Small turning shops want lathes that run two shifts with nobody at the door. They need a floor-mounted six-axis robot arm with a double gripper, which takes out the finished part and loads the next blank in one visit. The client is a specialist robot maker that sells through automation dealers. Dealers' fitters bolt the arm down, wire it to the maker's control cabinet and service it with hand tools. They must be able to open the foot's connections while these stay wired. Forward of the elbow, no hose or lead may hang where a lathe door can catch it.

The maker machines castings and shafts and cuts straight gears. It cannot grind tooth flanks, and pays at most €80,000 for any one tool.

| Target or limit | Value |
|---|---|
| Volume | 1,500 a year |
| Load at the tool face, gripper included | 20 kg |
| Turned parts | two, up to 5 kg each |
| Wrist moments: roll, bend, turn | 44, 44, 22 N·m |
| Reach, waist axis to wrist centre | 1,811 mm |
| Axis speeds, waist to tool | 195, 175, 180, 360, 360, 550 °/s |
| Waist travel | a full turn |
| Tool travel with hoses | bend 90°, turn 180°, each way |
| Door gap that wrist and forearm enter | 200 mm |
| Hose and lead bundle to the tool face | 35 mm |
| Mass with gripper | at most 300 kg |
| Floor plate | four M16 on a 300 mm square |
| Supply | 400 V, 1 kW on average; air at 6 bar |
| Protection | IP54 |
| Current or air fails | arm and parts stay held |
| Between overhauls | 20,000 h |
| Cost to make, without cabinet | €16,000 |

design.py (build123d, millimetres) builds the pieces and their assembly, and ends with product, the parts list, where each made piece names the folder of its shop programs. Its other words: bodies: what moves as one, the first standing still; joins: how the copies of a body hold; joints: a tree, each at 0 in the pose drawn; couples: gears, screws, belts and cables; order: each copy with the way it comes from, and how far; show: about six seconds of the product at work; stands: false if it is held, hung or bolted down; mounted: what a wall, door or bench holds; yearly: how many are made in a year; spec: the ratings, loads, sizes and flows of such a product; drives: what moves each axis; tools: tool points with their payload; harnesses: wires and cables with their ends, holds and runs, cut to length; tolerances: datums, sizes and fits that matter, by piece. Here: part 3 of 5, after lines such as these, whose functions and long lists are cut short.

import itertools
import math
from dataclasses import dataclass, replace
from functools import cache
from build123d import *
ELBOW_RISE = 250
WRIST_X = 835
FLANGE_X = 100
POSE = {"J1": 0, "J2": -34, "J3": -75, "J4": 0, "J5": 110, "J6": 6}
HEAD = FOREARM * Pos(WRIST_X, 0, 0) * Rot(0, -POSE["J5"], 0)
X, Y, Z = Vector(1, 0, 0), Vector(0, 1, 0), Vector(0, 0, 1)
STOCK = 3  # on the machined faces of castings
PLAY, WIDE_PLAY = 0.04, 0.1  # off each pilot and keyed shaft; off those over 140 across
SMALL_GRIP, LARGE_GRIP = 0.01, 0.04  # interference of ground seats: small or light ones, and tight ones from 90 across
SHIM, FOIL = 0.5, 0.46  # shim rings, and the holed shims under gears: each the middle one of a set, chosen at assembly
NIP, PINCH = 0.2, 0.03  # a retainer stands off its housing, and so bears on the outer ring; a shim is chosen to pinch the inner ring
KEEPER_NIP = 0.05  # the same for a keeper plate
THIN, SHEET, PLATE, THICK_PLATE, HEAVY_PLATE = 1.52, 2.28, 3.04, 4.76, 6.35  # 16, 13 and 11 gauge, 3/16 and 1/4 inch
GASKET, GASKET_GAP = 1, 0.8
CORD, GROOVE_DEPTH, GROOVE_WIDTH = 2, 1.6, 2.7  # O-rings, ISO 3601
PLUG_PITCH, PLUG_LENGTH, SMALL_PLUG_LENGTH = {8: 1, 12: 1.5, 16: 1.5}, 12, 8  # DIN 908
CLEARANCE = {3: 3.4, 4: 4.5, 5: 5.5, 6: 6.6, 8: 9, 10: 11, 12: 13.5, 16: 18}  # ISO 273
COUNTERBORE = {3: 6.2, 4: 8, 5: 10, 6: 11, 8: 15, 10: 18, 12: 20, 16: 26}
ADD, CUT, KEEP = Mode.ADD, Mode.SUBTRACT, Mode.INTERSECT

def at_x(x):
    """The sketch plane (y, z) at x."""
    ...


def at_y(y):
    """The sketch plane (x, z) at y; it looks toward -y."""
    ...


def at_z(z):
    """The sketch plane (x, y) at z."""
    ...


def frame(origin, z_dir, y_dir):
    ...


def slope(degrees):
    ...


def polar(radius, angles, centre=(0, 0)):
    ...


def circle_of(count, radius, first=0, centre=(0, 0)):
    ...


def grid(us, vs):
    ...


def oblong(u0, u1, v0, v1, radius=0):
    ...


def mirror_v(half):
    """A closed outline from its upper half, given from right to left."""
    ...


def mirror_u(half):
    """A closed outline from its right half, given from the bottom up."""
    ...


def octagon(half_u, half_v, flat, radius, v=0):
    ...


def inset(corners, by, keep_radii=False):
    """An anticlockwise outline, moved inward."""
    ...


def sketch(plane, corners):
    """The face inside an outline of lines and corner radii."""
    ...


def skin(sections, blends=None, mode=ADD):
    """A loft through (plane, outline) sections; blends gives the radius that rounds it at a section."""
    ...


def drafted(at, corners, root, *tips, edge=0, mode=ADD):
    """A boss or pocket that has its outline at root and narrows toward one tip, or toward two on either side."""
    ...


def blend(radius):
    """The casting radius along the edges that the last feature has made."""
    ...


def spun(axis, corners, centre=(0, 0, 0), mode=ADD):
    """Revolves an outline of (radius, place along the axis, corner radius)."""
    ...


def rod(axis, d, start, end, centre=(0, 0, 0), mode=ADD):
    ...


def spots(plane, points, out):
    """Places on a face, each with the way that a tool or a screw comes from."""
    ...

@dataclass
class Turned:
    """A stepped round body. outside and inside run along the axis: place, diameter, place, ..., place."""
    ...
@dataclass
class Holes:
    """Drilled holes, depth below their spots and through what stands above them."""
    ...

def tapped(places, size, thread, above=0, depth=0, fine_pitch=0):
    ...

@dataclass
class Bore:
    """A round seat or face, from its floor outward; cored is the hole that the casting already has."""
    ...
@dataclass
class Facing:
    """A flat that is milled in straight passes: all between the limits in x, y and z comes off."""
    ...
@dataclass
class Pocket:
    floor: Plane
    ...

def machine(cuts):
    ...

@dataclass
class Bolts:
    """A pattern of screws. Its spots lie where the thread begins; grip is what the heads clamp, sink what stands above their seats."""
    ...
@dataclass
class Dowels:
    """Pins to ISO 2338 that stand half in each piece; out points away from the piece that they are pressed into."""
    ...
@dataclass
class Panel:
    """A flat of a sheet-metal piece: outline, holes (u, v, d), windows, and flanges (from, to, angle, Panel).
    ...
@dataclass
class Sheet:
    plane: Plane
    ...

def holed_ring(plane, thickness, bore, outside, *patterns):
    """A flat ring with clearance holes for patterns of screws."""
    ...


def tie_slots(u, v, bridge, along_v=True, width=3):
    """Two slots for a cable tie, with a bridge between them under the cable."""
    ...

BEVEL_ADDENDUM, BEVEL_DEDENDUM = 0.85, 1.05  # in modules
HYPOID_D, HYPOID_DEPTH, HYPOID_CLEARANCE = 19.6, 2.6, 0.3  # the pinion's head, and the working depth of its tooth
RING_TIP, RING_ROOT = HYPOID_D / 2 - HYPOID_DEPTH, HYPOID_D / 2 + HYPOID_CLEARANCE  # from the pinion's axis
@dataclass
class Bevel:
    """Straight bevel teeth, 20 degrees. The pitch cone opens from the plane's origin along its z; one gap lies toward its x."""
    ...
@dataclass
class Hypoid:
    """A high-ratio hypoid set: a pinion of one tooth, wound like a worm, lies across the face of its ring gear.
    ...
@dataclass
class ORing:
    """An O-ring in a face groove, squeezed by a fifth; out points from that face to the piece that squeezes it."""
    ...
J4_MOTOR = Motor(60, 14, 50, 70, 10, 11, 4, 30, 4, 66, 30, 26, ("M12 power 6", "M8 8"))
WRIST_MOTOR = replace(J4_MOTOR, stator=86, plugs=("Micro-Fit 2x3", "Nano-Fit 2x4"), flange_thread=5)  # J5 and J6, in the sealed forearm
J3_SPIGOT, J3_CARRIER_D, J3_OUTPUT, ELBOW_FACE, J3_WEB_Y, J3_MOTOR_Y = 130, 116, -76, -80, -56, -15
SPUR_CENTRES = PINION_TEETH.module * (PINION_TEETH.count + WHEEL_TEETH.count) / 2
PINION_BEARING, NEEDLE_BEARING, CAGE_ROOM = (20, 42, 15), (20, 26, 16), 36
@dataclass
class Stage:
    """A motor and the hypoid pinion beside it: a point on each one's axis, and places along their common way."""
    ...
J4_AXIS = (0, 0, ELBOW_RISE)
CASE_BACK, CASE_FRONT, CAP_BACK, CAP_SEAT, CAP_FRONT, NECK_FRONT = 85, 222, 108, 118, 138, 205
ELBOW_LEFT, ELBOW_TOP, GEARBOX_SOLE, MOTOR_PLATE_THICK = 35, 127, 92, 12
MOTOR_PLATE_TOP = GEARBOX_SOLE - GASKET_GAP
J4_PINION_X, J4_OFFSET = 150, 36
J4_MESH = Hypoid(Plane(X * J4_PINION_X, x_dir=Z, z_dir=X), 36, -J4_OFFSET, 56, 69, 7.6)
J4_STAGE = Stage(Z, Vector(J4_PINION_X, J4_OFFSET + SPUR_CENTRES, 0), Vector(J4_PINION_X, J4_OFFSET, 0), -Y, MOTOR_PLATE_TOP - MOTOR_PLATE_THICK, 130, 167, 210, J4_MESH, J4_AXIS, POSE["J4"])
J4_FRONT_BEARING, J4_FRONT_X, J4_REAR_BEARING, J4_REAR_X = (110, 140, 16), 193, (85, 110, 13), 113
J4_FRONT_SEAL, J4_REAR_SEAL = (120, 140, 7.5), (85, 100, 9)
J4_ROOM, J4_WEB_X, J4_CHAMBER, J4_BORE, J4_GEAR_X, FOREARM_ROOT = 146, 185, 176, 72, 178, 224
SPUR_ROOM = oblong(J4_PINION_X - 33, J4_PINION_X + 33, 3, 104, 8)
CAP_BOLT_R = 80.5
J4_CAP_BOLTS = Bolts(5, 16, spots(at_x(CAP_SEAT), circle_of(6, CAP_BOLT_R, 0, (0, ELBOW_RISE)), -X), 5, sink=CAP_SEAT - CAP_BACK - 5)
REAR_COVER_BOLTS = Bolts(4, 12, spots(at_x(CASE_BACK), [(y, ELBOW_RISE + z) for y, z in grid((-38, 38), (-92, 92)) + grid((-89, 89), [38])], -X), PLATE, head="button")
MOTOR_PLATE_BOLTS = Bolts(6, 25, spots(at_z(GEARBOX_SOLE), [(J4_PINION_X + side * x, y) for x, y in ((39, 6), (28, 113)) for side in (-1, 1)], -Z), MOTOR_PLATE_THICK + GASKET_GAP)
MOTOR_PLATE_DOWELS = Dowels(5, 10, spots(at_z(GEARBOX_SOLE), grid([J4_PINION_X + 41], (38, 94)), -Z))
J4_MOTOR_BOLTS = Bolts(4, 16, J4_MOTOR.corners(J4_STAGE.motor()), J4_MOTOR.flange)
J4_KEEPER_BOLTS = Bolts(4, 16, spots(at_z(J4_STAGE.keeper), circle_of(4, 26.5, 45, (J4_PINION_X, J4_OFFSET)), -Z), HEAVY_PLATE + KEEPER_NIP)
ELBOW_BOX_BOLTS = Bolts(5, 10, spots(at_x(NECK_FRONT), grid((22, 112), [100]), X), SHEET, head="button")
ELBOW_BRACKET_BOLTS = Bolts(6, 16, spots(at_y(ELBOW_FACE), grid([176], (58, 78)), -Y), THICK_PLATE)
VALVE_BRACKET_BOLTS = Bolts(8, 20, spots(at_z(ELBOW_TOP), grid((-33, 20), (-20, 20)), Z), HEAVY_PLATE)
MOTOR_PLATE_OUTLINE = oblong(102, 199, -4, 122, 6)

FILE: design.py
MOTOR_PLATE_CUTS = [
    Bore(J4_STAGE.motor_axis + Z * (MOTOR_PLATE_TOP + 0.5), -Z, J4_MOTOR.pilot, MOTOR_PLATE_THICK + 0.5, fit=True),
    J4_MOTOR_BOLTS.tapped(),
    *MOTOR_PLATE_BOLTS.clear(),
    Holes([(point + out * MOTOR_PLATE_BOLTS.grip, out) for point, out in MOTOR_PLATE_DOWELS.spots], MOTOR_PLATE_DOWELS.d, MOTOR_PLATE_THICK + 1, reamed=True),
]
PLATE_GASKET = Sheet(at_z(MOTOR_PLATE_TOP - (GASKET - GASKET_GAP) / 2), GASKET, Panel(
    MOTOR_PLATE_OUTLINE,
    [*MOTOR_PLATE_BOLTS.holes_in(Plane.XY), *[(point.X, point.Y, CLEARANCE[MOTOR_PLATE_DOWELS.d]) for point, _ in MOTOR_PLATE_DOWELS.spots]],
    [SPUR_ROOM],
))


def make_motor_plate():
    with BuildPart() as plate:
        extrude(sketch(at_z(MOTOR_PLATE_TOP), MOTOR_PLATE_OUTLINE), MOTOR_PLATE_THICK, -Z)
        machine(MOTOR_PLATE_CUTS)
    return plate.part


def make_plate_gasket():
    with BuildPart() as gasket:
        PLATE_GASKET.fold()
    return gasket.part


# The cap carries the oil seal and, behind it, the greased rear bearing. Two screws in its jacking threads lift it out:
# they push the bearing off its light seat the way that it takes thrust, with about 1 kN
J4_SHIM, J4_SHAFT_END = (J4_REAR_BEARING[0], 94), J4_REAR_X - SHIM
J4_CAP = Turned(X, (CAP_BACK, J4_CHAMBER - 2, CAP_SEAT, J4_ROOM - WIDE_PLAY, CAP_SEAT + 10, 124, CAP_FRONT), (CAP_BACK, J4_REAR_BEARING[1] - LARGE_GRIP, J4_REAR_X + J4_REAR_BEARING[2], 97, CAP_FRONT - J4_REAR_SEAL[2], J4_REAR_SEAL[1], CAP_FRONT), J4_AXIS)
J4_CAP_CUTS = [*J4_CAP_BOLTS.clear(), tapped(spots(at_x(CAP_BACK), circle_of(2, CAP_BOLT_R, 90, (0, ELBOW_RISE)), -X), J4_CAP_BOLTS.size, CAP_SEAT - CAP_BACK + 2)]
# The shaft goes in from the front up to its collar, and the clamp ring on its rear end draws both inner rings home; the shim under that ring sets the preload.
# The ring gear is screwed on from behind, into blind holes. The forearm's screws and leads pass a flange in the dry bore, so that
# the gearbox is set and sealed without the forearm, and stays shut when that comes off
ROOT_PILOT, ROOT_FACE, ROOT_FLANGE, PIPE_ROOM = 100, FOREARM_ROOT + 4, 208, 49
J4_PILOT, J4_BOLT_R, J4_GEAR_WEB, J4_GEAR_BACK, DUST_RING_X = 87, 49, 168, J4_GEAR_X - FOIL, CASE_FRONT - 5
J4_SHAFT = Turned(
    X,
    (J4_SHAFT_END, J4_REAR_BEARING[0] + SMALL_GRIP, CAP_FRONT + 2, J4_PILOT - PLAY, J4_GEAR_X, 108, J4_FRONT_X - 1, J4_FRONT_BEARING[0] + LARGE_GRIP, J4_FRONT_X + J4_FRONT_BEARING[2], J4_FRONT_SEAL[0], FOREARM_ROOT - 1, ROOT_PILOT - PLAY, ROOT_FACE),
    (J4_SHAFT_END, J4_BORE, ROOT_FLANGE, PIPE_ROOM, ROOT_FACE),
)
FOREARM_BOLTS = Bolts(6, 35, spots(at_x(ROOT_FACE), circle_of(10, 30)[1:], -X), ROOT_FACE - ROOT_FLANGE)
FOREARM_DOWEL = Dowels(6, 12, spots(at_x(ROOT_FACE), [(0, -42)], X))
J4_GEAR_BOLTS = Bolts(6, 20, spots(at_x(J4_GEAR_X), circle_of(10, J4_BOLT_R), -X), J4_GEAR_X - J4_GEAR_WEB)
J4_CLAMP_BOLTS = Bolts(3, 10, spots(at_x(J4_SHAFT_END), circle_of(10, (J4_BORE + J4_REAR_BEARING[0]) / 4), -X), 3)
LEAD_NOTCH = Pocket(at_x(ROOT_FLANGE - 0.5), oblong(15, J4_BORE / 2, -7.5, 7.5, 7), X, ROOT_FACE - ROOT_FLANGE + 0.5)
J4_SHAFT_CUTS = [J4_GEAR_BOLTS.tapped(), LEAD_NOTCH, FOREARM_BOLTS.clear_from_joint(), FOREARM_DOWEL.holes(), J4_CLAMP_BOLTS.tapped()]
J4_CLAMP_RING = Turned(X, (J4_SHAFT_END - 6, J4_SHIM[1], J4_SHAFT_END), (J4_SHAFT_END - 6, 86, J4_SHAFT_END - J4_CLAMP_BOLTS.grip, J4_BORE, J4_SHAFT_END))
J4_CLAMP_RING_CUTS = [J4_CLAMP_BOLTS.clear_from_joint()]
J4_DUST_RING = Turned(X, (DUST_RING_X, J4_FRONT_BEARING[1] + LARGE_GRIP, CASE_FRONT), (DUST_RING_X, J4_FRONT_SEAL[0] + 1, CASE_FRONT))
J4_GEAR_SHIM = holed_ring(at_x(J4_GEAR_BACK), FOIL, J4_PILOT + 0.5, 108, J4_GEAR_BOLTS)
J4_KEEPER = Sheet(at_z(J4_STAGE.tail - HEAVY_PLATE), HEAVY_PLATE, Panel(oblong(J4_PINION_X - 23, J4_PINION_X + 23, J4_OFFSET - 23, J4_OFFSET + 23, 4), [(J4_PINION_X, J4_OFFSET, CAGE_ROOM)]))
J4_KEEPER_CUTS = J4_KEEPER_BOLTS.clear()


def make_j4_cap():
    with BuildPart() as cap:
        J4_CAP.revolve()
        machine(J4_CAP_CUTS)
    return cap.part


def make_j4_shaft():
    with BuildPart() as shaft:
        J4_SHAFT.revolve()
        machine(J4_SHAFT_CUTS)
    return shaft.part


def make_j4_clamp_ring():
    with BuildPart() as ring:
        J4_CLAMP_RING.revolve()
        machine(J4_CLAMP_RING_CUTS)
    return ring.part


def make_j4_dust_ring():
    with BuildPart() as ring:
        J4_DUST_RING.revolve()
    return ring.part


def make_j4_gear_shim():
    with BuildPart() as shim:
        J4_GEAR_SHIM.fold()
    return shim.part


def make_j4_keeper():
    with BuildPart() as keeper:
        J4_KEEPER.fold()
        machine(J4_KEEPER_CUTS)
    return keeper.part


def make_j4_ring_gear():
    face = J4_PINION_X + RING_TIP
    with BuildPart() as gear:
        Turned(X, (face, 2 * J4_MESH.outer, J4_GEAR_BACK), (face, 2 * J4_MESH.inner, J4_GEAR_WEB, J4_PILOT, J4_GEAR_BACK)).revolve()
        machine(J4_GEAR_BOLTS.clear())
        J4_MESH.cut_ring()
    return gear.part


REAR_COVER_HOLE, REAR_COVER_TIE, HOSE_TIE = 56, (72, ELBOW_RISE - 20), (-50, ELBOW_RISE + 10)
REAR_COVER = Sheet(at_x(CASE_BACK - PLATE), PLATE, Panel(octagon(97, 101, 41, 8, ELBOW_RISE), [(0, ELBOW_RISE, REAR_COVER_HOLE), *REAR_COVER_BOLTS.holes_in(at_x(0))], [*tie_slots(*REAR_COVER_TIE, 8), *tie_slots(*HOSE_TIE, 8, along_v=False)]))

# The box round the J4 motor carries the tool's signal socket and air outlet.
BOX_SIDE, BOX_BOTTOM, BOX_BACK = 155, -63, 76
TOOL_SOCKET, AIR_OUTLET = (100, 36), (104, -14)
BOX_EDGE, BOX_LOW = NECK_FRONT - SHEET, BOX_BOTTOM + 2 * SHEET
BOX_MIDDLE, BOX_HALF, BOX_ROOT = (GEARBOX_SOLE + BOX_LOW + 2) / 2, (GEARBOX_SOLE - BOX_LOW - 2) / 2, BOX_SIDE - 2 * SHEET
ELBOW_BOX = Sheet(at_y(BOX_SIDE), SHEET, Panel(
    [(BOX_BACK, BOX_LOW), (BOX_EDGE - 2, BOX_LOW), (BOX_EDGE - 2, BOX_LOW + 2), (BOX_EDGE, BOX_LOW + 2), (BOX_EDGE, GEARBOX_SOLE), (116, GEARBOX_SOLE, 4), (BOX_BACK, 72, 4)],
    [(*TOOL_SOCKET, 20.2), (*AIR_OUTLET, 10.2), *[(*spot, 3) for spot in circle_of(4, 18, 45, TOOL_SOCKET) + circle_of(2, 15, 0, AIR_OUTLET)]],  # the small holes take flanged sockets
    flanges=[
        ((BOX_BACK, BOX_LOW), (BOX_EDGE - 2, BOX_LOW), 90, Panel(mirror_u([((BOX_EDGE - 2 - BOX_BACK) / 2, 0), ((BOX_EDGE - 2 - BOX_BACK) / 2, 112, 4)]))),
        ((BOX_EDGE, BOX_LOW + 2), (BOX_EDGE, GEARBOX_SOLE), 90, Panel(
            [(-BOX_HALF, 0), (BOX_HALF, 0), (BOX_HALF, 200, 4), (4, 200, 4), (-16, 160, 8), (-BOX_HALF - 15, 160, 4), (-BOX_HALF - 15, 24, 4), (-BOX_HALF, 24)],
            [(BOX_MIDDLE - point.Z, BOX_ROOT - point.Y, CLEARANCE[5]) for point, _ in ELBOW_BOX_BOLTS.spots],
        )),
    ],
))
ELBOW_TIE = (244, -104, 96)
BRACKET_EDGE = [(ELBOW_TIE[0] + side * 18, ELBOW_TIE[2] - 2 * THICK_PLATE) for side in (1, -1)]
ELBOW_BRACKET = Sheet(at_y(ELBOW_FACE), THICK_PLATE, Panel(
    [(166, 46, 4), (236, 46, 10), (BRACKET_EDGE[0][0], 72, 10), *BRACKET_EDGE, (BRACKET_EDGE[1][0], 76, 4), (194, 76, 4), (188, 88, 4), (166, 88, 4)],
    ELBOW_BRACKET_BOLTS.holes_in(at_y(0)),
    flanges=[(*BRACKET_EDGE, 90, Panel([(-18, 0), (18, 0), (18, 24, 4), (-18, 24, 4)], windows=tie_slots(0, ELBOW_FACE - 2 * THICK_PLATE - ELBOW_TIE[1], 18, width=4)))],
))

# The gripper's valves and their junction box stand on a bracket behind the hollow shaft.
VALVE_BACK, VALVE_SIZE, VALVE_AT = -84, (100, 76, 42), (-10, 194)
JUNCTION_SIZE, JUNCTION_AT = (52, 56, 40), (26, 300)
VALVE_HOLES, JUNCTION_HOLES = grid((-44, 44), (-28, 28)), [(0, -34), (0, 34)]
VALVE_BOLTS = Bolts(5, 16, spots(at_x(VALVE_BACK), [(at[0] + u, at[1] + v) for at, holes in ((VALVE_AT, VALVE_HOLES), (JUNCTION_AT, JUNCTION_HOLES)) for u, v in holes], X), 10)
VALVE_BEND = 10  # the least radius for this plate, EN 10025-2
VALVE_BRACKET = Sheet(at_z(ELBOW_TOP), HEAVY_PLATE, Panel(
    [(VALVE_BACK + VALVE_BEND, -36), (36, -36, 6), (36, 36, 6), (VALVE_BACK + VALVE_BEND, 36)],
    VALVE_BRACKET_BOLTS.holes_in(Plane.XY),
    flanges=[((VALVE_BACK + VALVE_BEND, 36), (VALVE_BACK + VALVE_BEND, -36), 90, Panel([(-36, 0), (36, 0), (36, 4), (54, 11, 4), (54, 200, 8), (0, 200, 8), (-62, 93, 8), (-62, 11, 4), (-36, 4)]))],
), VALVE_BEND)
VALVE_BRACKET_CUTS = [tapped(VALVE_BOLTS.spots, VALVE_BOLTS.size, 8.5)]


def make_rear_cover():
    with BuildPart() as cover:
        REAR_COVER.fold()
    return cover.part


def make_cover_grommet():
    back = CASE_BACK - PLATE
    with BuildPart() as grommet:
        Turned(X, (back - 1.5, REAR_COVER_HOLE + 5, back, REAR_COVER_HOLE, CASE_BACK, REAR_COVER_HOLE + 5, CASE_BACK + 1.5), (back - 1.5, 50, CASE_BACK + 1.5), J4_AXIS).revolve()
    return grommet.part


def make_elbow_box():
    with BuildPart() as box:
        ELBOW_BOX.fold()
    return box.part


def make_elbow_bracket():
    with BuildPart() as bracket:
        ELBOW_BRACKET.fold()
    return bracket.part


def make_valve_bracket():
    with BuildPart() as bracket:
        VALVE_BRACKET.fold()
        machine(VALVE_BRACKET_CUTS)
    return bracket.part


def make_valve_block():
    width, height, depth = VALVE_SIZE
    with BuildPart() as block:
        with BuildSketch():
            RectangleRounded(width, height, 3)
            with Locations(VALVE_HOLES):
                Circle(CLEARANCE[5] / 2, mode=CUT)
        extrude(amount=VALVE_BOLTS.grip)
        with BuildSketch():
            with GridLocations(19, 0, 4, 1):
                RectangleRounded(18, height - 2, 2)
        extrude(amount=depth)
    return block.part


def make_junction_box():
    width, height, depth = JUNCTION_SIZE
    with BuildPart() as box:
        drafted(at_z, oblong(-width / 2, width / 2, -height / 2, height / 2, 8), 0, depth, edge=4)
        with BuildSketch():
            SlotOverall(82, 14, rotation=90)
            with Locations(JUNCTION_HOLES):
                Circle(CLEARANCE[5] / 2, mode=CUT)
        extrude(amount=VALVE_BOLTS.grip)
    return box.part


def make_tool_socket():
    with BuildPart() as socket:
        Turned(Z, (-12, 20, 0, 30, 4, 22, 16), (-12, 0, 14, 17, 16)).revolve()
    return socket.part


def make_panel_nut(thread, across_flats):
    with BuildPart() as nut:
        with BuildSketch():
            RegularPolygon(across_flats / 2, 6, major_radius=False)
            Circle(thread / 2, mode=CUT)
        extrude(amount=5)
    return nut.part


# ---------------------------------------------------------------- forearm
FOREARM_END, FOREARM_HALF, COVER_SEAT, BAND_X, MOTOR_WALL = 632, 75, -89, 578, 566
CROWN, CROWN_EDGE = -118, -93
FOREARM_ROWS = [  # x; left flat: y, half height; top: left y, height, right y; right flat: y, half height
    (FOREARM_ROOT - STOCK, 55, 24, 16, 66, -22, -62, 24),
    (268, 55, 24, 14, 69, -24, -65, 24),
    (296, 55, 24, 12, 71, -40, -76, 26),
    (324, 55, 24, 11, 73, -64, -92, 30),
    (352, 55, 24, 9, 75, -88, -92, 71),
    (480, 55, 24, 4, 75, -88, -92, 71),
    (FOREARM_END + STOCK, 49, 32, 0, 75, -88, -92, 71),
]
# The hose pipe is bonded into the root's wall and the nose, and so shuts the motor bay off from the tool's hoses.
# The motor leads run outside it, and pass that wall in a grommet that has a sealing lip for each lead and is renewed with them
HOSE_PIPE_D, HOSE_PIPE_WALL, HOSE_PIPE_SEAT, HOSE_PIPE_ENDS = 47.625, 0.9, 47.8, (CASE_BACK + 2.5, 604)  # 1 7/8 inch tube
ROOT_WALL, LEAD_HOLE, LEAD_BUNDLE, LEAD_Y, PIPE_TIE_X = (246, 258), 15, 11.7, 33.5, 99
FOREARM_ROOM_ROWS = [(ROOT_WALL[1], 44, 14, 12, 36, -16, -46, 14), (270, 48, 21, 11, 61, -22, -58, 21), (296, 48, 21, 9, 64, -37, -67, 23), (346, 48, 21, 7, 68, -66, -74, 58), (480, 48, 21, 2, 68, -66, -74, 58), (MOTOR_WALL - STOCK, 45, 25, 0, 68, -66, -74, 58)]
FOREARM_NOSE = [(640, -23), (640, 70), (601, 70), (611, 2, 20), (630, -21)]  # (x, y)
MOTOR_BAY = oblong(356, MOTOR_WALL - STOCK, -62.5, 62.5, 8)
PLATE_OUTLINE, PLATE_WINDOW, PLATE_SEAT = oblong(487, 583, -68, -4, 7), oblong(502, 546, -58, -16, 8), FOREARM_HALF - 1.5
TUNNEL_D, TUNNEL_CORE = 50, 42
# The J6 pinion lies further out than that of J5, and is necked where it crosses the teeth of the J5 ring gear
J5_PINION_Y, J6_PINION_Y, PINION_Z, MOTOR_Z = -88, -89, 23, 30.5
MOTOR_STEP = math.sqrt(SPUR_CENTRES**2 - (MOTOR_Z - PINION_Z) ** 2)
J6_NECK = (HYPOID_D, 781, 15.4, 804)
J5_MESH = Hypoid(Plane(Y * J5_PINION_Y, x_dir=X, z_dir=Y), 36, -PINION_Z, 43, 55, 4.7)
J6_MESH = Hypoid(Plane(Y * J6_PINION_Y, x_dir=X, z_dir=Y), 30, PINION_Z, 30, 39, 5.3)
CROSS_BEVEL = Bevel(at_y(0), 2, 47, 39)
FLANGE_BEVEL = Bevel(at_x(0), CROSS_BEVEL.module, CROSS_BEVEL.mate, CROSS_BEVEL.count)
BEVEL_RATIO = FLANGE_BEVEL.count / CROSS_BEVEL.count
CROSS = HEAD * Rot(0, BEVEL_RATIO * POSE["J6"], 0)
WRIST_PLACES = (MOTOR_WALL, FOREARM_END, 741)  # motor, keeper and needle bearing
J5_STAGE = Stage(X, Vector(0, J5_PINION_Y + MOTOR_STEP, MOTOR_Z), Vector(0, J5_PINION_Y, PINION_Z), Y, *WRIST_PLACES, 798, J5_MESH, (WRIST_X, 0, 0), -POSE["J5"])
J6_STAGE = Stage(X, Vector(0, J6_PINION_Y + MOTOR_STEP, -MOTOR_Z), Vector(0, J6_PINION_Y, -PINION_Z), Y, *WRIST_PLACES, 816, J6_MESH, (WRIST_X, 0, 0), BEVEL_RATIO * POSE["J6"] - POSE["J5"], J6_NECK)
WRIST_STAGES = (J5_STAGE, J6_STAGE)
WRIST_FLANGE = 657

FOREARM_COVER_BOLTS = Bolts(4, 12, spots(at_y(COVER_SEAT), grid((372, 438, 505, 571), (-68.5, 68.5)) + grid([343], (-35, 35)), -Y), 4.5, sink=14)
FOREARM_PLATE_BOLTS = Bolts(4, 8, [spot for side in (1, -1) for spot in spots(at_z(side * PLATE_SEAT), grid((494, 576), (-61, -11)), Z * side)], THIN + GASKET_GAP, head="button")
# The motors' screws go in from the wrist's side, with sealant under their heads
WRIST_MOTOR_BOLTS = Bolts(WRIST_MOTOR.flange_thread, 20, [(point, X) for stage in WRIST_STAGES for point, _ in WRIST_MOTOR.corners(stage.motor())], 11, sink=FOREARM_END - MOTOR_WALL - 11)
WRIST_BOLTS = Bolts(6, 35, spots(at_x(FOREARM_END), [(y, side * z) for y, z in ((-30, 67), (-54, 66), (-27.5, 20)) for side in (1, -1)], X), WRIST_FLANGE - FOREARM_END - 1, sink=3)
BAND_BOLTS = Bolts(5, 65, spots(at_x(FOREARM_END), [(-98, 54), (-112, 0)], -X), FOREARM_END - BAND_X)
WRIST_DOWELS = Dowels(6, 12, spots(at_x(FOREARM_END), grid([-72], (-66, 66)), X))
WRIST_KEEPER_BOLTS = Bolts(4, 16, spots(at_x(FOREARM_END), [(-101.5, 0), (-75, 0), (-84, 49.5), (-84, -49.5)], -X), HEAVY_PLATE + KEEPER_NIP)
# One oil bath reaches from the spur room, through the open tapered rollers and a cored way past the needle bearings, to the ring gears and the bevels.
# It is filled at the lid, and vented or drained at both of its ends: by these two plugs, and by one in the head.
SPUR_ROOM_PLUGS = Bolts(8, SMALL_PLUG_LENGTH, [(Vector(610, -64, side * (FOREARM_HALF - 3)), Z * side) for side in (1, -1)], sink=3, head="plug")
OIL_WAY, OIL_WAY_X = oblong(-95, -77, -7, 7, 3), J5_STAGE.needle - 14  # (y, z), and its end, where it opens into both pinions' bores
WHEEL_ROOM = FOREARM_END - J5_STAGE.wheel + 1
KEEPER_ROOM = mirror_v([(-64, 40, 7), (-78, 55, 7), (-89, 55, 7), (-107, 36.5, 7)])  # (y, z)
TIE_BAR_X, TIE_BAR_Y, TIE_HORN = 357, -39, 30  # a cast bar across the bay, with a horn to tie the motor leads to
FOREARM_CUTS = [
    Facing((310, BAND_X, COVER_SEAT - 30, COVER_SEAT, -80, 80), -Y, Z),
    Pocket(at_y(-26.5), oblong(MOTOR_WALL - 18, MOTOR_WALL, -69.5, 69.5, 8.5), -Y, -26.5 - COVER_SEAT),
    FOREARM_COVER_BOLTS.tapped(),
    *[Pocket(at_z(side * PLATE_SEAT), inset(PLATE_OUTLINE, -1), Z * side, 2) for side in (1, -1)],
    FOREARM_PLATE_BOLTS.tapped(),
    SPUR_ROOM_PLUGS.spot_faces(),
    SPUR_ROOM_PLUGS.tapped(depth=20),
    Facing((FOREARM_ROOT - STOCK - 1, FOREARM_ROOT, -68, 60, -70, 70), -X, Z),
    Bore((ROOT_FACE, 0, 0), -X, ROOT_PILOT, ROOT_FACE - FOREARM_ROOT, cored=TUNNEL_CORE, fit=True),
    Bore((ROOT_WALL[0], 0, 0), -X, PIPE_ROOM, ROOT_WALL[0] - ROOT_FACE, cored=TUNNEL_CORE),
    Pocket(at_x(ROOT_WALL[0]), oblong(10, LEAD_Y + 10, -10, 10, 9.5), -X, ROOT_WALL[0] - ROOT_FACE),
    Bore((ROOT_WALL[1] + 2, 0, 0), -X, HOSE_PIPE_SEAT, ROOT_WALL[1] + 2 - ROOT_WALL[0], cored=TUNNEL_CORE),
    Holes([(Vector(ROOT_WALL[0], LEAD_Y, 0), -X)], LEAD_HOLE, ROOT_WALL[1] + 1 - ROOT_WALL[0], flat=True),
    FOREARM_BOLTS.tapped(),
    FOREARM_DOWEL.holes(-1),
    Facing((FOREARM_END, FOREARM_END + STOCK + 1, -124, -14, -80, 80), X, Z),
    Bore((HOSE_PIPE_ENDS[1], 0, 0), X, TUNNEL_D, FOREARM_END - HOSE_PIPE_ENDS[1], cored=TUNNEL_CORE),
    Bore((MOTOR_WALL - 5, 0, 0), X, HOSE_PIPE_SEAT, HOSE_PIPE_ENDS[1] - MOTOR_WALL + 5, cored=TUNNEL_CORE),
    *[Bore(stage.motor().position - X, X, WRIST_MOTOR.pilot, FOREARM_END - MOTOR_WALL + 1, cored=42, fit=True) for stage in WRIST_STAGES],
    Pocket(at_x(FOREARM_END - 11), KEEPER_ROOM, X, 11),
    Holes([(stage.shaft(FOREARM_END).position, X) for stage in WRIST_STAGES], 45.5, WHEEL_ROOM, flat=True),  # room for the wheels,
    Pocket(at_x(FOREARM_END - WHEEL_ROOM), oblong(-97, -73, -14, 14, 11.5), X, WHEEL_ROOM),  # with no wall between them
    WRIST_MOTOR_BOLTS.spot_faces(9),
    WRIST_MOTOR_BOLTS.clear()[-1],
    WRIST_BOLTS.tapped(),
    BAND_BOLTS.clear_from_joint(),
    WRIST_DOWELS.holes(),
]


def forearm_section(x, left, left_half, top_left, top, top_right, right, right_half):
    return at_x(x), mirror_v([(left + 0.04 * left_half, 0, 100), (left, left_half, 12), (top_left, top, 12), (top_right, top, 4), (right, right_half, 4), (right - 0.025 * right_half, 0, 100)])


def crown_section(x, crown=CROWN, edge=CROWN_EDGE, half=FOREARM_HALF, back=-60):
    """The arched right side that runs along cover, band, wrist housing and lid."""
    with BuildSketch(at_x(x)) as section:
        with BuildLine():
            ThreePointArc((edge, half), (crown, 0), (edge, -half))
            Polyline((edge, -half), (back, -half), (back, half), (edge, half))
        make_face()
    return section.sketch

@cache
def forearm_body():
    with BuildPart() as body:
        skin([forearm_section(*row) for row in FOREARM_ROWS])
        extrude(crown_section(BAND_X - 2, back=-80), FOREARM_END + STOCK - BAND_X + 2, X)
        extrude(sketch(Plane.XY, FOREARM_NOSE), 90, both=True, mode=CUT)
    return body.part


@cache
def forearm_core():
    with BuildPart() as core:
        skin([forearm_section(*row) for row in FOREARM_ROOM_ROWS])
        rod(X, TUNNEL_CORE, 190, 665)
        extrude(sketch(at_y(-55), MOTOR_BAY), 70, -Y)
        extrude(sketch(Plane.XY, PLATE_WINDOW), 95, both=True)
        for stage in WRIST_STAGES:
            rod(X, WRIST_MOTOR.pilot - 2 * STOCK, 550, 665, stage.motor_axis)
        extrude(sketch(Plane.XY, oblong(TIE_BAR_X - 6, TIE_BAR_X + 6, TIE_BAR_Y - 7, TIE_BAR_Y, 3)), 80, both=True, mode=CUT)
        extrude(sketch(at_x(TIE_BAR_X), oblong(TIE_BAR_Y - 6.5, TIE_BAR_Y - 0.5, -5, 5, 2)), TIE_HORN, X, mode=CUT)
    return core.part


def make_forearm():
    with BuildPart() as forearm:
        add(forearm_body())
        add(forearm_core(), mode=CUT)
        machine(FOREARM_CUTS)
    return forearm.part


HOSE_PIPE_CUTS = [Holes(spots(at_y(HOSE_PIPE_D / 2), [(PIPE_TIE_X + side * 6, 0) for side in (-1, 1)], Y), 5, 2)]  # for the tie at the inner end of the leads' coil


def make_hose_pipe():
    with BuildPart() as pipe:
        spun(X, oblong(HOSE_PIPE_D / 2 - HOSE_PIPE_WALL, HOSE_PIPE_D / 2, *HOSE_PIPE_ENDS))
        machine(HOSE_PIPE_CUTS)
    return pipe.part


def make_lead_grommet():
    back, front = ROOT_WALL
    with BuildPart() as grommet:
        Turned(X, (back - 2, LEAD_HOLE + 3, back, LEAD_HOLE + 0.4, front), (back - 2, LEAD_BUNDLE - 0.4, front), (0, LEAD_Y, 0)).revolve()
    return grommet.part


COVER_FACE = COVER_SEAT - GASKET_GAP
COVER_PLAN = mirror_v([(BAND_X - 1, 74.5, 3), (351, 74.5, 14), (322, 26, 30)])  # (x, z)
COVER_ROOM = oblong(356, MOTOR_WALL, -58, 58, 3)
COVER_CROWNS = [(316, -95), (338, -104), (360, -111), (382, -115.5), (404, -117.5), *[(x, CROWN) for x in range(426, 582, 22)]]
FOREARM_COVER_CUTS = [
    Facing((315, BAND_X + 2, COVER_FACE, COVER_FACE + STOCK + 1, -80, 80), Y, X),
    FOREARM_COVER_BOLTS.spot_faces(13),
    Holes(FOREARM_COVER_BOLTS.seats(), CLEARANCE[4], 4.2, flat=True),
    Holes(spots(at_y(COVER_FACE), [(BAND_X - 1.5, point.Z) for point, _ in BAND_BOLTS.spots], -Y), 13, 0.5, 30, flat=True),  # room for the band's screws
]


@cache
def forearm_cover_body():
    with BuildPart() as body:
        loft([crown_section(x, crown, CROWN_EDGE + 0.5, 76) for x, crown in COVER_CROWNS])
        drafted(at_y, COVER_PLAN, COVER_FACE + 2, CROWN - 2, mode=KEEP)
    return body.part


@cache
def forearm_cover_core():
    with BuildPart() as core:
        loft([crown_section(x, crown + 4.5, CROWN_EDGE + 5, 76) for x, crown in COVER_CROWNS])
        drafted(at_y, COVER_ROOM, COVER_FACE + 4, CROWN, mode=KEEP)
    return core.part


def make_forearm_cover():
    with BuildPart() as cover:
        add(forearm_cover_body())
        add(forearm_cover_core(), mode=CUT)
        machine(FOREARM_COVER_CUTS)
    return cover.part


COVER_GASKET = Sheet(at_y(COVER_SEAT + (GASKET - GASKET_GAP) / 2), GASKET, Panel(COVER_PLAN, FOREARM_COVER_BOLTS.holes_in(at_y(0)), [oblong(356, MOTOR_WALL + 1, -62.5, 62.5, 3)]))
FOREARM_PLATE = Sheet(Plane.XY, THIN, Panel(PLATE_OUTLINE, FOREARM_PLATE_BOLTS.holes_in(Plane.XY)[:4]))
WINDOW_GASKET = Sheet(at_z(-GASKET / 2), GASKET, replace(FOREARM_PLATE.panel, windows=[PLATE_WINDOW]))


def make_cover_gasket():
    with BuildPart() as gasket:
        COVER_GASKET.fold()
    return gasket.part


@cache
def make_window_gasket():
    with BuildPart() as gasket:
        WINDOW_GASKET.fold()
    return gasket.part


@cache
def make_forearm_plate():
    with BuildPart() as plate:
        FOREARM_PLATE.fold()
    return plate.part


# ---------------------------------------------------------------- wrist housing and its lid
J5_RETAINER_Y, WRIST_FLANK, WRIST_PAD, WRIST_ROOM = -60, -68, -62, 112
WRIST_FACE = J5_RETAINER_Y - NIP
# The J5 bearing carries the head and both hypoid meshes: 7.2 kN with the full load and 19 kN at both peaks, on ratings of 18 and 42
J5_BEARING, J5_BEARING_Y, J5_SEAL = (100, 125, 13), -70, (105, 115, 4)
LID_TILT, LID_FACET = 14, 22
LID_SEAT = Plane((WRIST_X, -88.5, 0), x_dir=X.rotate(Axis.Z, LID_TILT), z_dir=(-Y).rotate(Axis.Z, LID_TILT))
LID_PLAN = mirror_v([(76, 74, 73), (-14, 74, 50), (-58, 52, 110), (-87, 16, 12)])
LID_HOLES = [*grid([-64], (-34, 34)), (-73, 7), *grid([0], (-66, 66)), *grid([38], (-55, 55))]
LID_OPENING, LID_DEPTH, LID_PLUG_AT = 118, 7.5, (-6, 42)
LID_ROOMS = [mirror_v([(59, 16, 40), (40, 45, 40), (10, 59, 8.5)]), oblong(-52, 30, -34, 31, 8.5)]  # over the ring gears and over the pinions
J5_RETAINER_RING = ORing(J5_BEARING[1], (WRIST_X, J5_RETAINER_Y, 0), Y)
WRIST_PLAN = mirror_v([(WRIST_X + FOREARM_HALF, FOREARM_HALF, FOREARM_HALF - 0.5), (FOREARM_END - STOCK - 1, FOREARM_HALF, 2)])  # (x, z)
WRIST_RIB = [(630, -90), (795, -90), (662, -24, 10), (630, -24)]  # (x, y)

LID_BOLTS = Bolts(4, 10, spots(LID_SEAT, LID_HOLES, LID_SEAT.z_dir), 4, sink=25)
LID_PLUG = Bolts(16, PLUG_LENGTH, spots(LID_SEAT.offset(14.5), [LID_PLUG_AT], LID_SEAT.z_dir), head="plug")
J5_RETAINER_BOLTS = Bolts(4, 10, spots(at_y(WRIST_FACE), circle_of(8, 69, 22.5, (WRIST_X, 0)), Y), 3.5 + NIP, sink=4.5)
WRIST_HOUSING_CUTS = [
    Bore((WRIST_X, WRIST_FACE, 0), Y, 196, STOCK + 1, cored=104),
    Bore((WRIST_X, -104, 0), Y, WRIST_ROOM, WRIST_FACE + 104, cored=104),
    J5_RETAINER_RING.recess(),
    Bore((WRIST_X, J5_BEARING_Y, 0), Y, J5_BEARING[1], J5_RETAINER_Y - GROOVE_DEPTH - J5_BEARING_Y, cored=WRIST_ROOM, fit=True),
    J5_RETAINER_BOLTS.tapped(),
    Facing((FOREARM_END - STOCK - 1, FOREARM_END, -124, -14, -80, 80), -X, Z),
    *J5_STAGE.bores(),
    *J6_STAGE.bores(),
    WRIST_BOLTS.clear_from_joint(2),
    BAND_BOLTS.tapped(),
    WRIST_KEEPER_BOLTS.tapped(),
    WRIST_DOWELS.holes(-1),
    Pocket(at_y(-61), oblong(WRIST_FLANGE - 1, WRIST_FLANGE + 16, 52, 84, 8), Y, 41),  # seats of the flange screws
    Pocket(at_y(-61), oblong(WRIST_FLANGE - 1, WRIST_FLANGE + 16, -84, -52, 8), Y, 41),
    Pocket(at_y(-36), oblong(WRIST_FLANGE - 1, WRIST_FLANGE + 16, -35.5, 35.5, 8), Y, 16),
    Pocket(LID_SEAT, mirror_v([(95, 92, 10), (20, 92, 10), *inset(LID_PLAN, -1)[2:4]]), LID_SEAT.z_dir, 28),
    LID_BOLTS.tapped(),
]


@cache
def wrist_housing_body():
    start = WRIST_PLAN[1][0]
    with BuildPart() as body:
        extrude(crown_section(start - 5), 300, X)
        extrude(sketch(Plane.XY, [(start + 1, -120), (756, -120), (830, CROWN_EDGE), (start, CROWN_EDGE)]), 90, both=True, mode=KEEP)
        drafted(at_y, WRIST_PLAN, CROWN_EDGE, WRIST_FLANK)
        spun(Y, [(0, -80), (74, -80), (73.4, WRIST_FACE + STOCK), (0, WRIST_FACE + STOCK)], (WRIST_X, 0, 0))
        drafted(at_y, oblong(start + 0.8, WRIST_FLANGE + 2, -74.2, 74.2, 3), WRIST_FLANK - 2, -21)
        drafted(at_y, oblong(640, J5_STAGE.needle + 3, -42, 42, 3), WRIST_FLANK - 2, WRIST_PAD, edge=2)  # over the pinions' bearings
        for side in (1, -1):
            with BuildPart(mode=Mode.PRIVATE) as rib:
                drafted(at_y, oblong(640, 758, side * 44 - 7.5, side * 44 + 7.5, 6), -84, -20)
                extrude(sketch(Plane.XY, WRIST_RIB), 60, both=True, mode=KEEP)
                blend(4)
            add(rib.part)
    return body.part


@cache
def wrist_housing_core():
    with BuildPart() as core:
        rod(Y, WRIST_ROOM - 2 * STOCK, -140, -35, (WRIST_X, 0, 0))
        extrude(sketch(at_x(OIL_WAY_X), OIL_WAY), WRIST_X - OIL_WAY_X, X)
    return core.part


def make_wrist_housing():
    with BuildPart() as housing:
        add(wrist_housing_body())
        add(wrist_housing_core(), mode=CUT)
        machine(WRIST_HOUSING_CUTS)
    return housing.part


WRIST_KEEPER = Sheet(at_x(J5_STAGE.tail - HEAVY_PLATE), HEAVY_PLATE, Panel(
    mirror_v([(-65, 39.5, 7), (-78.5, 54, 7), (-88.5, 54, 7), (-110, 32, 21.5), (-110, 19, 17), (-106, 11, 2)]),
    [(stage.shaft_axis.Y, stage.shaft_axis.Z, CAGE_ROOM) for stage in WRIST_STAGES],
))
WRIST_KEEPER_CUTS = WRIST_KEEPER_BOLTS.clear()


def make_wrist_keeper():
    with BuildPart() as keeper:
        WRIST_KEEPER.fold()
        machine(WRIST_KEEPER_CUTS)
    return keeper.part


# The lid is drawn on its own seat, z outward.
LID_SEATS = spots(at_z(LID_BOLTS.grip), LID_HOLES, Z)
LID_PLUG_SEAT = [(LID_SEAT.to_local_coords(LID_PLUG.spots[0][0]), Z)]
WRIST_LID_CUTS = [
    Facing((-92, 80, -80, 80, GASKET_GAP - STOCK - 1, GASKET_GAP), -Z, X),
    *[Pocket(at_z(LID_DEPTH), room, -Z, LID_DEPTH - GASKET_GAP) for room in LID_ROOMS],
    Holes(LID_SEATS, 9, 0, LID_BOLTS.sink, flat=True),
    Holes(LID_SEATS, CLEARANCE[4], 3.7, flat=True),
    Holes(LID_PLUG_SEAT, COUNTERBORE[16], 0, 14, flat=True),
    tapped(spots(at_z(GASKET_GAP), [LID_PLUG_AT], -Z), LID_PLUG.size, 17, depth=19, fine_pitch=LID_PLUG.fine_pitch()),
]


@cache
def wrist_lid_body():
    with BuildPart() as crown:
        extrude(crown_section(730, back=-50), 200, X)
        extrude(sketch(Plane.XY, [(WRIST_X - 10, CROWN - 14 * slope(LID_FACET)), (940, -130), (940, CROWN + 101 * slope(LID_FACET))]), 90, both=True, mode=CUT)
    with BuildPart() as body:
        drafted(at_z, LID_PLAN, GASKET_GAP - 2, 40)
        add(LID_SEAT.location.inverse() * crown.part, mode=KEEP)
        blend(3)
    return body.part


def make_wrist_lid():
    with BuildPart() as lid:
        add(wrist_lid_body())
        machine(WRIST_LID_CUTS)
    return lid.part


LID_GASKET = Sheet(at_z((GASKET_GAP - GASKET) / 2), GASKET, Panel(LID_PLAN, [(0, 0, LID_OPENING), *[(u, v, CLEARANCE[4]) for u, v in LID_HOLES]]))


def make_lid_gasket():
    with BuildPart() as gasket:
        LID_GASKET.fold()
    return gasket.part


# ---------------------------------------------------------------- J5 hub, cross shaft and gears
HEAD_SOLE, HUB_BACK, HUB_SEAT, HUB_END, HEAD_PILOT, J5_RING_BORE = -44, -51, -67, -71.5, 100, 76
# The ring gear reaches into the bearing, and its rim holds the inner ring: the shim ring there sets the backlash, and the holed shim on the hub the pinch.
J5_TOP, J5_GEAR_BACK, J5_SHIM = J5_BEARING_Y + J5_BEARING[2], HUB_SEAT - FOIL, (J5_BEARING[0], 109)
# The cross shaft runs in two tapered rollers, back to back on a web of the hub. Six screws draw both gears onto its ends,
# and the gears hold the inner rings; the shim ring sets the preload, and a holed shim under each gear its backlash.
CROSS_BEARING, CROSS_SHIM, CROSS_WEB, CROSS_PILOT = (40, 62, 15), (40, 50), (-59.5, -57.5), 16
CROSS_SEAT, CROSS_FOOT, CROSS_TOP = CROSS_BEARING[1] - 2 * SMALL_GRIP, CROSS_WEB[0] - CROSS_BEARING[2], CROSS_WEB[1] + CROSS_BEARING[2] + SHIM
J6_GEAR_WEB, J6_GEAR_BACK, BEVEL_BACK, BEVEL_FRONT = -80, CROSS_FOOT - FOIL, CROSS_TOP + FOIL, -34.5

HEAD_BOLTS = Bolts(5, 20, spots(at_y(HEAD_SOLE), polar(56.5, (72, 108, 144, 216, 252, 288)), Y), 13.2, sink=5)
HEAD_DOWEL = Dowels(5, 10, spots(at_y(HEAD_SOLE), polar(56.5, [180]), Y))
J5_GEAR_BOLTS = Bolts(4, 20, spots(at_y(J5_GEAR_BACK), circle_of(8, 43.5), Y), 14.5, sink=HEAD_SOLE - 1 - J5_GEAR_BACK - 14.5)
CROSS_BOLTS = Bolts(6, 45, spots(at_y(BEVEL_BACK), circle_of(6, 14), -Y), BEVEL_BACK - J6_GEAR_WEB)
J5_HUB = Turned(
    Y,
    (HUB_END, J5_RING_BORE - PLAY, HUB_SEAT, J5_BEARING[0], J5_TOP - PINCH, J5_SEAL[0], HUB_BACK, 126, HEAD_SOLE, HEAD_PILOT - PLAY, HEAD_SOLE + 3),
    (HUB_END, CROSS_SEAT, CROSS_WEB[0], 57, CROSS_WEB[1], CROSS_SEAT, HEAD_SOLE - 1, 96, HEAD_SOLE + 3),
)
J5_HUB_RING = ORing(HEAD_PILOT + 1, (0, HEAD_SOLE, 0), Y)  # it keeps the oil in under the head's ring too, where no screw can stand
J5_HUB_CUTS = [tapped(HEAD_BOLTS.spots, 5, 9), Holes(HEAD_DOWEL.spots, HEAD_DOWEL.d, 8.5, reamed=True), *J5_GEAR_BOLTS.clear(), J5_HUB_RING]
J5_RETAINER = Turned(Y, (J5_RETAINER_Y, 148, HUB_BACK - 1), (J5_RETAINER_Y, J5_BEARING[1] + PLAY, J5_TOP, 113.5, HUB_BACK - 1 - J5_SEAL[2], J5_SEAL[1], HUB_BACK - 1), (WRIST_X, 0, 0), 0.3)
J5_RETAINER_CUTS = J5_RETAINER_BOLTS.clear()
J5_GEAR_SHIM = holed_ring(at_y(HUB_SEAT), FOIL, J5_RING_BORE + 0.5, J5_BEARING[0] - 1, J5_GEAR_BOLTS)
CROSS_SHAFT = Turned(Y, (CROSS_FOOT - 5, CROSS_PILOT - PLAY, CROSS_FOOT, CROSS_BEARING[0], CROSS_TOP, CROSS_PILOT - PLAY, CROSS_TOP + 5), edge=0.2)
CROSS_SHAFT_CUTS = [Holes([(point - Y * FOIL, Y) for point, _ in CROSS_BOLTS.spots], CLEARANCE[CROSS_BOLTS.size], CROSS_TOP - CROSS_FOOT + 0.5)]
CROSS_GEAR_SHIM = holed_ring(at_y(0), FOIL, CROSS_PILOT + 0.5, CROSS_SHIM[1], CROSS_BOLTS)


def make_j5_hub():
    with BuildPart() as hub:
        J5_HUB.revolve()
        machine(J5_HUB_CUTS)
    return hub.part


def make_j5_retainer():
    with BuildPart() as retainer:
        J5_RETAINER.revolve()
        machine(J5_RETAINER_CUTS)
    return retainer.part


def make_cross_shaft():
    with BuildPart() as shaft:
        CROSS_SHAFT.revolve()
        machine(CROSS_SHAFT_CUTS)
    return shaft.part


def make_j5_gear_shim():
    with BuildPart() as shim:
        J5_GEAR_SHIM.fold()
    return shim.part


@cache
def make_cross_gear_shim():
    with BuildPart() as shim:
        CROSS_GEAR_SHIM.fold()
    return shim.part


def make_j5_ring_gear():
    face, land = J5_PINION_Y + RING_TIP, J5_PINION_Y + RING_ROOT + 0.5
    with BuildPart() as gear:
        Turned(Y, (face, 2 * J5_MESH.outer, J5_BEARING_Y - SHIM, J5_BEARING[0] - PLAY, J5_GEAR_BACK), (face, 2 * J5_MESH.inner, land, 2 * J6_MESH.outer + 1, HUB_END, J5_RING_BORE, J5_GEAR_BACK), edge=0.3).revolve()
        machine([J5_GEAR_BOLTS.tapped(depth=7.5)])
        J5_MESH.cut_ring()
    return gear.part


def make_j6_ring_gear():
    face, land, rim, bore = J6_PINION_Y + RING_TIP, J6_PINION_Y + RING_ROOT, HUB_END - 1, CROSS_PILOT / 2
    with BuildPart() as gear:
        spun(Y, [(bore, J6_GEAR_WEB), (26, J6_GEAR_WEB), (28, land), (J6_MESH.inner, land), (J6_MESH.inner, face), (J6_MESH.outer, face), (J6_MESH.outer, rim), (32, rim), (31.5, J6_GEAR_BACK), (bore, J6_GEAR_BACK)])
        machine(CROSS_BOLTS.clear())
        J6_MESH.cut_ring()
    return gear.part


def make_cross_bevel():
    tip, heel, bore = CROSS_BEVEL.point(BEVEL_ADDENDUM), CROSS_BEVEL.point(-3), CROSS_PILOT / 2
    with BuildPart() as gear:
        spun(-Y, [(bore, -BEVEL_FRONT), CROSS_BEVEL.point(BEVEL_ADDENDUM, -BEVEL_FRONT / tip[1]), tip, heel, (33, heel[1]), (32, -BEVEL_BACK), (bore, -BEVEL_BACK)])
        machine([CROSS_BOLTS.tapped()])
        CROSS_BEVEL.cut()
    return gear.part


# ---------------------------------------------------------------- wrist head and tool flange
HEAD_BACK, HEAD_R, FLANGE_BORE, FLANGE_TUBE, FLANGE_D, TOOL_CIRCLE = 32, 56, 50, 55, 75, 63
J6_BEARING, J6_BEARING_X, J6_SEAL, J6_REAR_SEAL = (70, 86, 8), 74, (FLANGE_D, 85, 4), (FLANGE_TUBE, 63, 5)
J6_TOP, J6_SHIM, RETAINER_BACK, RETAINER_FRONT = J6_BEARING_X + J6_BEARING[2], (J6_BEARING[0], FLANGE_D), 81, 88
HEAD_FRONT = RETAINER_BACK - NIP
J6_RETAINER_RING = ORing(J6_BEARING[1], (RETAINER_BACK, 0, 0), X)
HEAD_DISC = [(0, HUB_BACK - STOCK), (63.5, HUB_BACK - STOCK), (63, -31, 3), (48, -28, 10), (0, -26.5)]
HEAD_RING = mirror_v([(HEAD_R, HEAD_R - 1.2, HEAD_R - 0.5), (HUB_BACK - STOCK, HEAD_R + 1.2)])  # (y, z)
HEAD_SIDE = [(HEAD_BACK - 2, HUB_BACK - 5), (HEAD_FRONT + 4.5, HUB_BACK - 5), (HEAD_FRONT + 2, HEAD_R + 2), (HEAD_BACK + 0.5, HEAD_R + 2)]  # (x, y)
# Two ribs, clear of the hoses' way, carry the ring's moment back to the screws of the disc
HEAD_RIB_Z, HEAD_RIB_WIDTH, HEAD_RIB_TAIL, HEAD_RIB_ROOT, HEAD_RIB_TOP = 40, 14, -36, -33, -10
HEAD_RIB = [(HEAD_RIB_TAIL, HEAD_RIB_ROOT), (HEAD_BACK + 4, HEAD_RIB_ROOT), (HEAD_BACK + 4, HEAD_RIB_TOP), (10, HEAD_RIB_TOP, 30)]  # (x, y)

J6_RETAINER_BOLTS = Bolts(4, 14, spots(at_x(HEAD_FRONT), circle_of(10, 49.5, 18), X), RETAINER_FRONT - HEAD_FRONT)
J6_GEAR_BOLTS = Bolts(3, 30, spots(at_x(J6_BEARING_X), circle_of(8, TOOL_CIRCLE / 2, 22.5), X), 22, sink=4)
TOOL_BOLTS = Bolts(5, 20, spots(at_x(FLANGE_X), polar(TOOL_CIRCLE / 2, (45, 90, 135, 225, 270, 315)), X), 12, sink=49)
TOOL_DOWELS = Dowels(5, 10, spots(at_x(FLANGE_X), polar(TOOL_CIRCLE / 2, [0]), X))
HEAD_PLUG = Bolts(8, SMALL_PLUG_LENGTH, spots(at_y(HEAD_R - 3), [(62, 0)], Y), sink=3, head="plug")
WRIST_HEAD_CUTS = [
    Facing((-70, 90, HUB_BACK - 5, HUB_BACK, -66, 66), -Y, X),
    Bore((0, HEAD_SOLE, 0), -Y, 128, HEAD_SOLE - HUB_BACK, cored=90),
    Bore((0, -34, 0), -Y, HEAD_PILOT, -34 - HEAD_SOLE, fit=True),
    HEAD_BOLTS.clear_from_joint(4.5),
    HEAD_DOWEL.holes(-1),
    HEAD_BOLTS.spot_faces(),
    HEAD_PLUG.spot_faces(),
    HEAD_PLUG.tapped(depth=15),
    Facing((HEAD_FRONT, HEAD_FRONT + 5, -60, 60, -60, 60), X, Z),
    Bore((HEAD_BACK + 7, 0, 0), X, 82, HEAD_FRONT - HEAD_BACK - 7, cored=50),
    J6_RETAINER_RING.recess(),
    Bore((J6_BEARING_X, 0, 0), X, J6_BEARING[1], RETAINER_BACK - GROOVE_DEPTH - J6_BEARING_X, cored=82, fit=True),
    Bore((HEAD_BACK - 4, 0, 0), X, FLANGE_TUBE + 2, 11, cored=50),
    Bore((HEAD_BACK + 2, 0, 0), X, J6_REAR_SEAL[1], J6_REAR_SEAL[2], cored=FLANGE_TUBE + 2, fit=True),
    J6_RETAINER_BOLTS.tapped(),
    tapped([(Vector(58, -14, side * HEAD_R), Z * side) for side in (1, -1)], 5, 6, above=1),  # equipment holes
]


@cache
def wrist_head_body():
    with BuildPart() as body:
        extrude(sketch(at_x(0), HEAD_RING), FLANGE_X, X)
        extrude(sketch(Plane.XY, HEAD_SIDE), 70, both=True, mode=KEEP)
        fillet([e for e in body.faces().sort_by(Axis.X)[0].edges() if e.center().Y > HUB_BACK], 3)
        spun(Y, HEAD_DISC)
        for z in (HEAD_RIB_Z, -HEAD_RIB_Z):
            with BuildPart(mode=Mode.PRIVATE) as rib:
                drafted(at_y, oblong(HEAD_RIB_TAIL - 2, HEAD_FRONT, z - HEAD_RIB_WIDTH / 2, z + HEAD_RIB_WIDTH / 2), HEAD_RIB_ROOT, 0)
                extrude(sketch(Plane.XY, HEAD_RIB), HEAD_R, both=True, mode=KEEP)
                fillet([e for e in rib.edges() if e.center().Y > HEAD_RIB_ROOT + 1 and e.center().X < HEAD_BACK], 3)
            add(rib.part)
            blend(3)
    return body.part


@cache
def wrist_head_core():
    with BuildPart() as core:
        spun(X, [(0, 10), (26, 10), (26, HEAD_BACK + 10), (38, HEAD_BACK + 10), (38, 105), (0, 105)])
        rod(Y, HEAD_PILOT - 2 * STOCK, -75, -37)
    return core.part


def make_wrist_head():
    with BuildPart() as head:
        add(wrist_head_body())
        add(wrist_head_core(), mode=CUT)
        machine(WRIST_HEAD_CUTS)
    return head.part


TOOL_FLANGE = Turned(X, (HEAD_BACK, FLANGE_TUBE - PLAY, J6_BEARING_X, J6_BEARING[0], J6_TOP + SHIM - PINCH, FLANGE_D - PLAY, FLANGE_X), (HEAD_BACK, FLANGE_BORE, FLANGE_X))
TOOL_FLANGE_CUTS = [*J6_GEAR_BOLTS.clear(), TOOL_BOLTS.tapped(), TOOL_DOWELS.holes()]
J6_RETAINER = Turned(X, (RETAINER_BACK, 110, RETAINER_FRONT), (RETAINER_BACK, J6_BEARING[1] + PLAY, J6_TOP, 81, RETAINER_FRONT - J6_SEAL[2], J6_SEAL[1], RETAINER_FRONT), edge=0.3)
J6_RETAINER_CUTS = J6_RETAINER_BOLTS.clear()


def make_tool_flange():
    with BuildPart() as flange:
        TOOL_FLANGE.revolve()
        machine(TOOL_FLANGE_CUTS)
    return flange.part


def make_j6_retainer():
    with BuildPart() as retainer:
        J6_RETAINER.revolve()
        machine(J6_RETAINER_CUTS)
    return retainer.part


def make_flange_bevel():
    bore, toe = FLANGE_TUBE / 2, 0.87
    front, back = FLANGE_BEVEL.point(-1.5, toe), FLANGE_BEVEL.point(-1.3)
    with BuildPart() as gear:
        spun(X, [(bore, front[1]), front, FLANGE_BEVEL.point(BEVEL_ADDENDUM, toe), FLANGE_BEVEL.point(BEVEL_ADDENDUM), back, (back[0], J6_BEARING_X), (bore, J6_BEARING_X)])
        machine([J6_GEAR_BOLTS.tapped()])
        FLANGE_BEVEL.cut()
    return gear.part


# ---------------------------------------------------------------- double gripper
BLOCK_HALF_Y, BLOCK_HALF_Z, BLOCK_TOP, BLOCK_FLOOR, GRIPPER_X = 45, 56, 222, 160, 170
GRIPPER_D, GRIPPER_HEIGHT, GRIPPER_PILOT, JAW_TOP, JAW_STROKE = 108, 54, 40, 57, 8
GRIPPER_HOLES, JAW_HOLES, JAW_ANGLES = circle_of(3, 44), [(32, 0), (48, 0)], (60, 180, 300)
GRIPPERS = [frame((GRIPPER_X, side * BLOCK_HALF_Y, 0), Y * side, -Z * side) for side in (-1, 1)]
JAWS = [gripper * Rot(0, 0, angle) for gripper in GRIPPERS for angle in JAW_ANGLES]
FINGER_FOOT, FINGER_HEIGHT = 12, 52
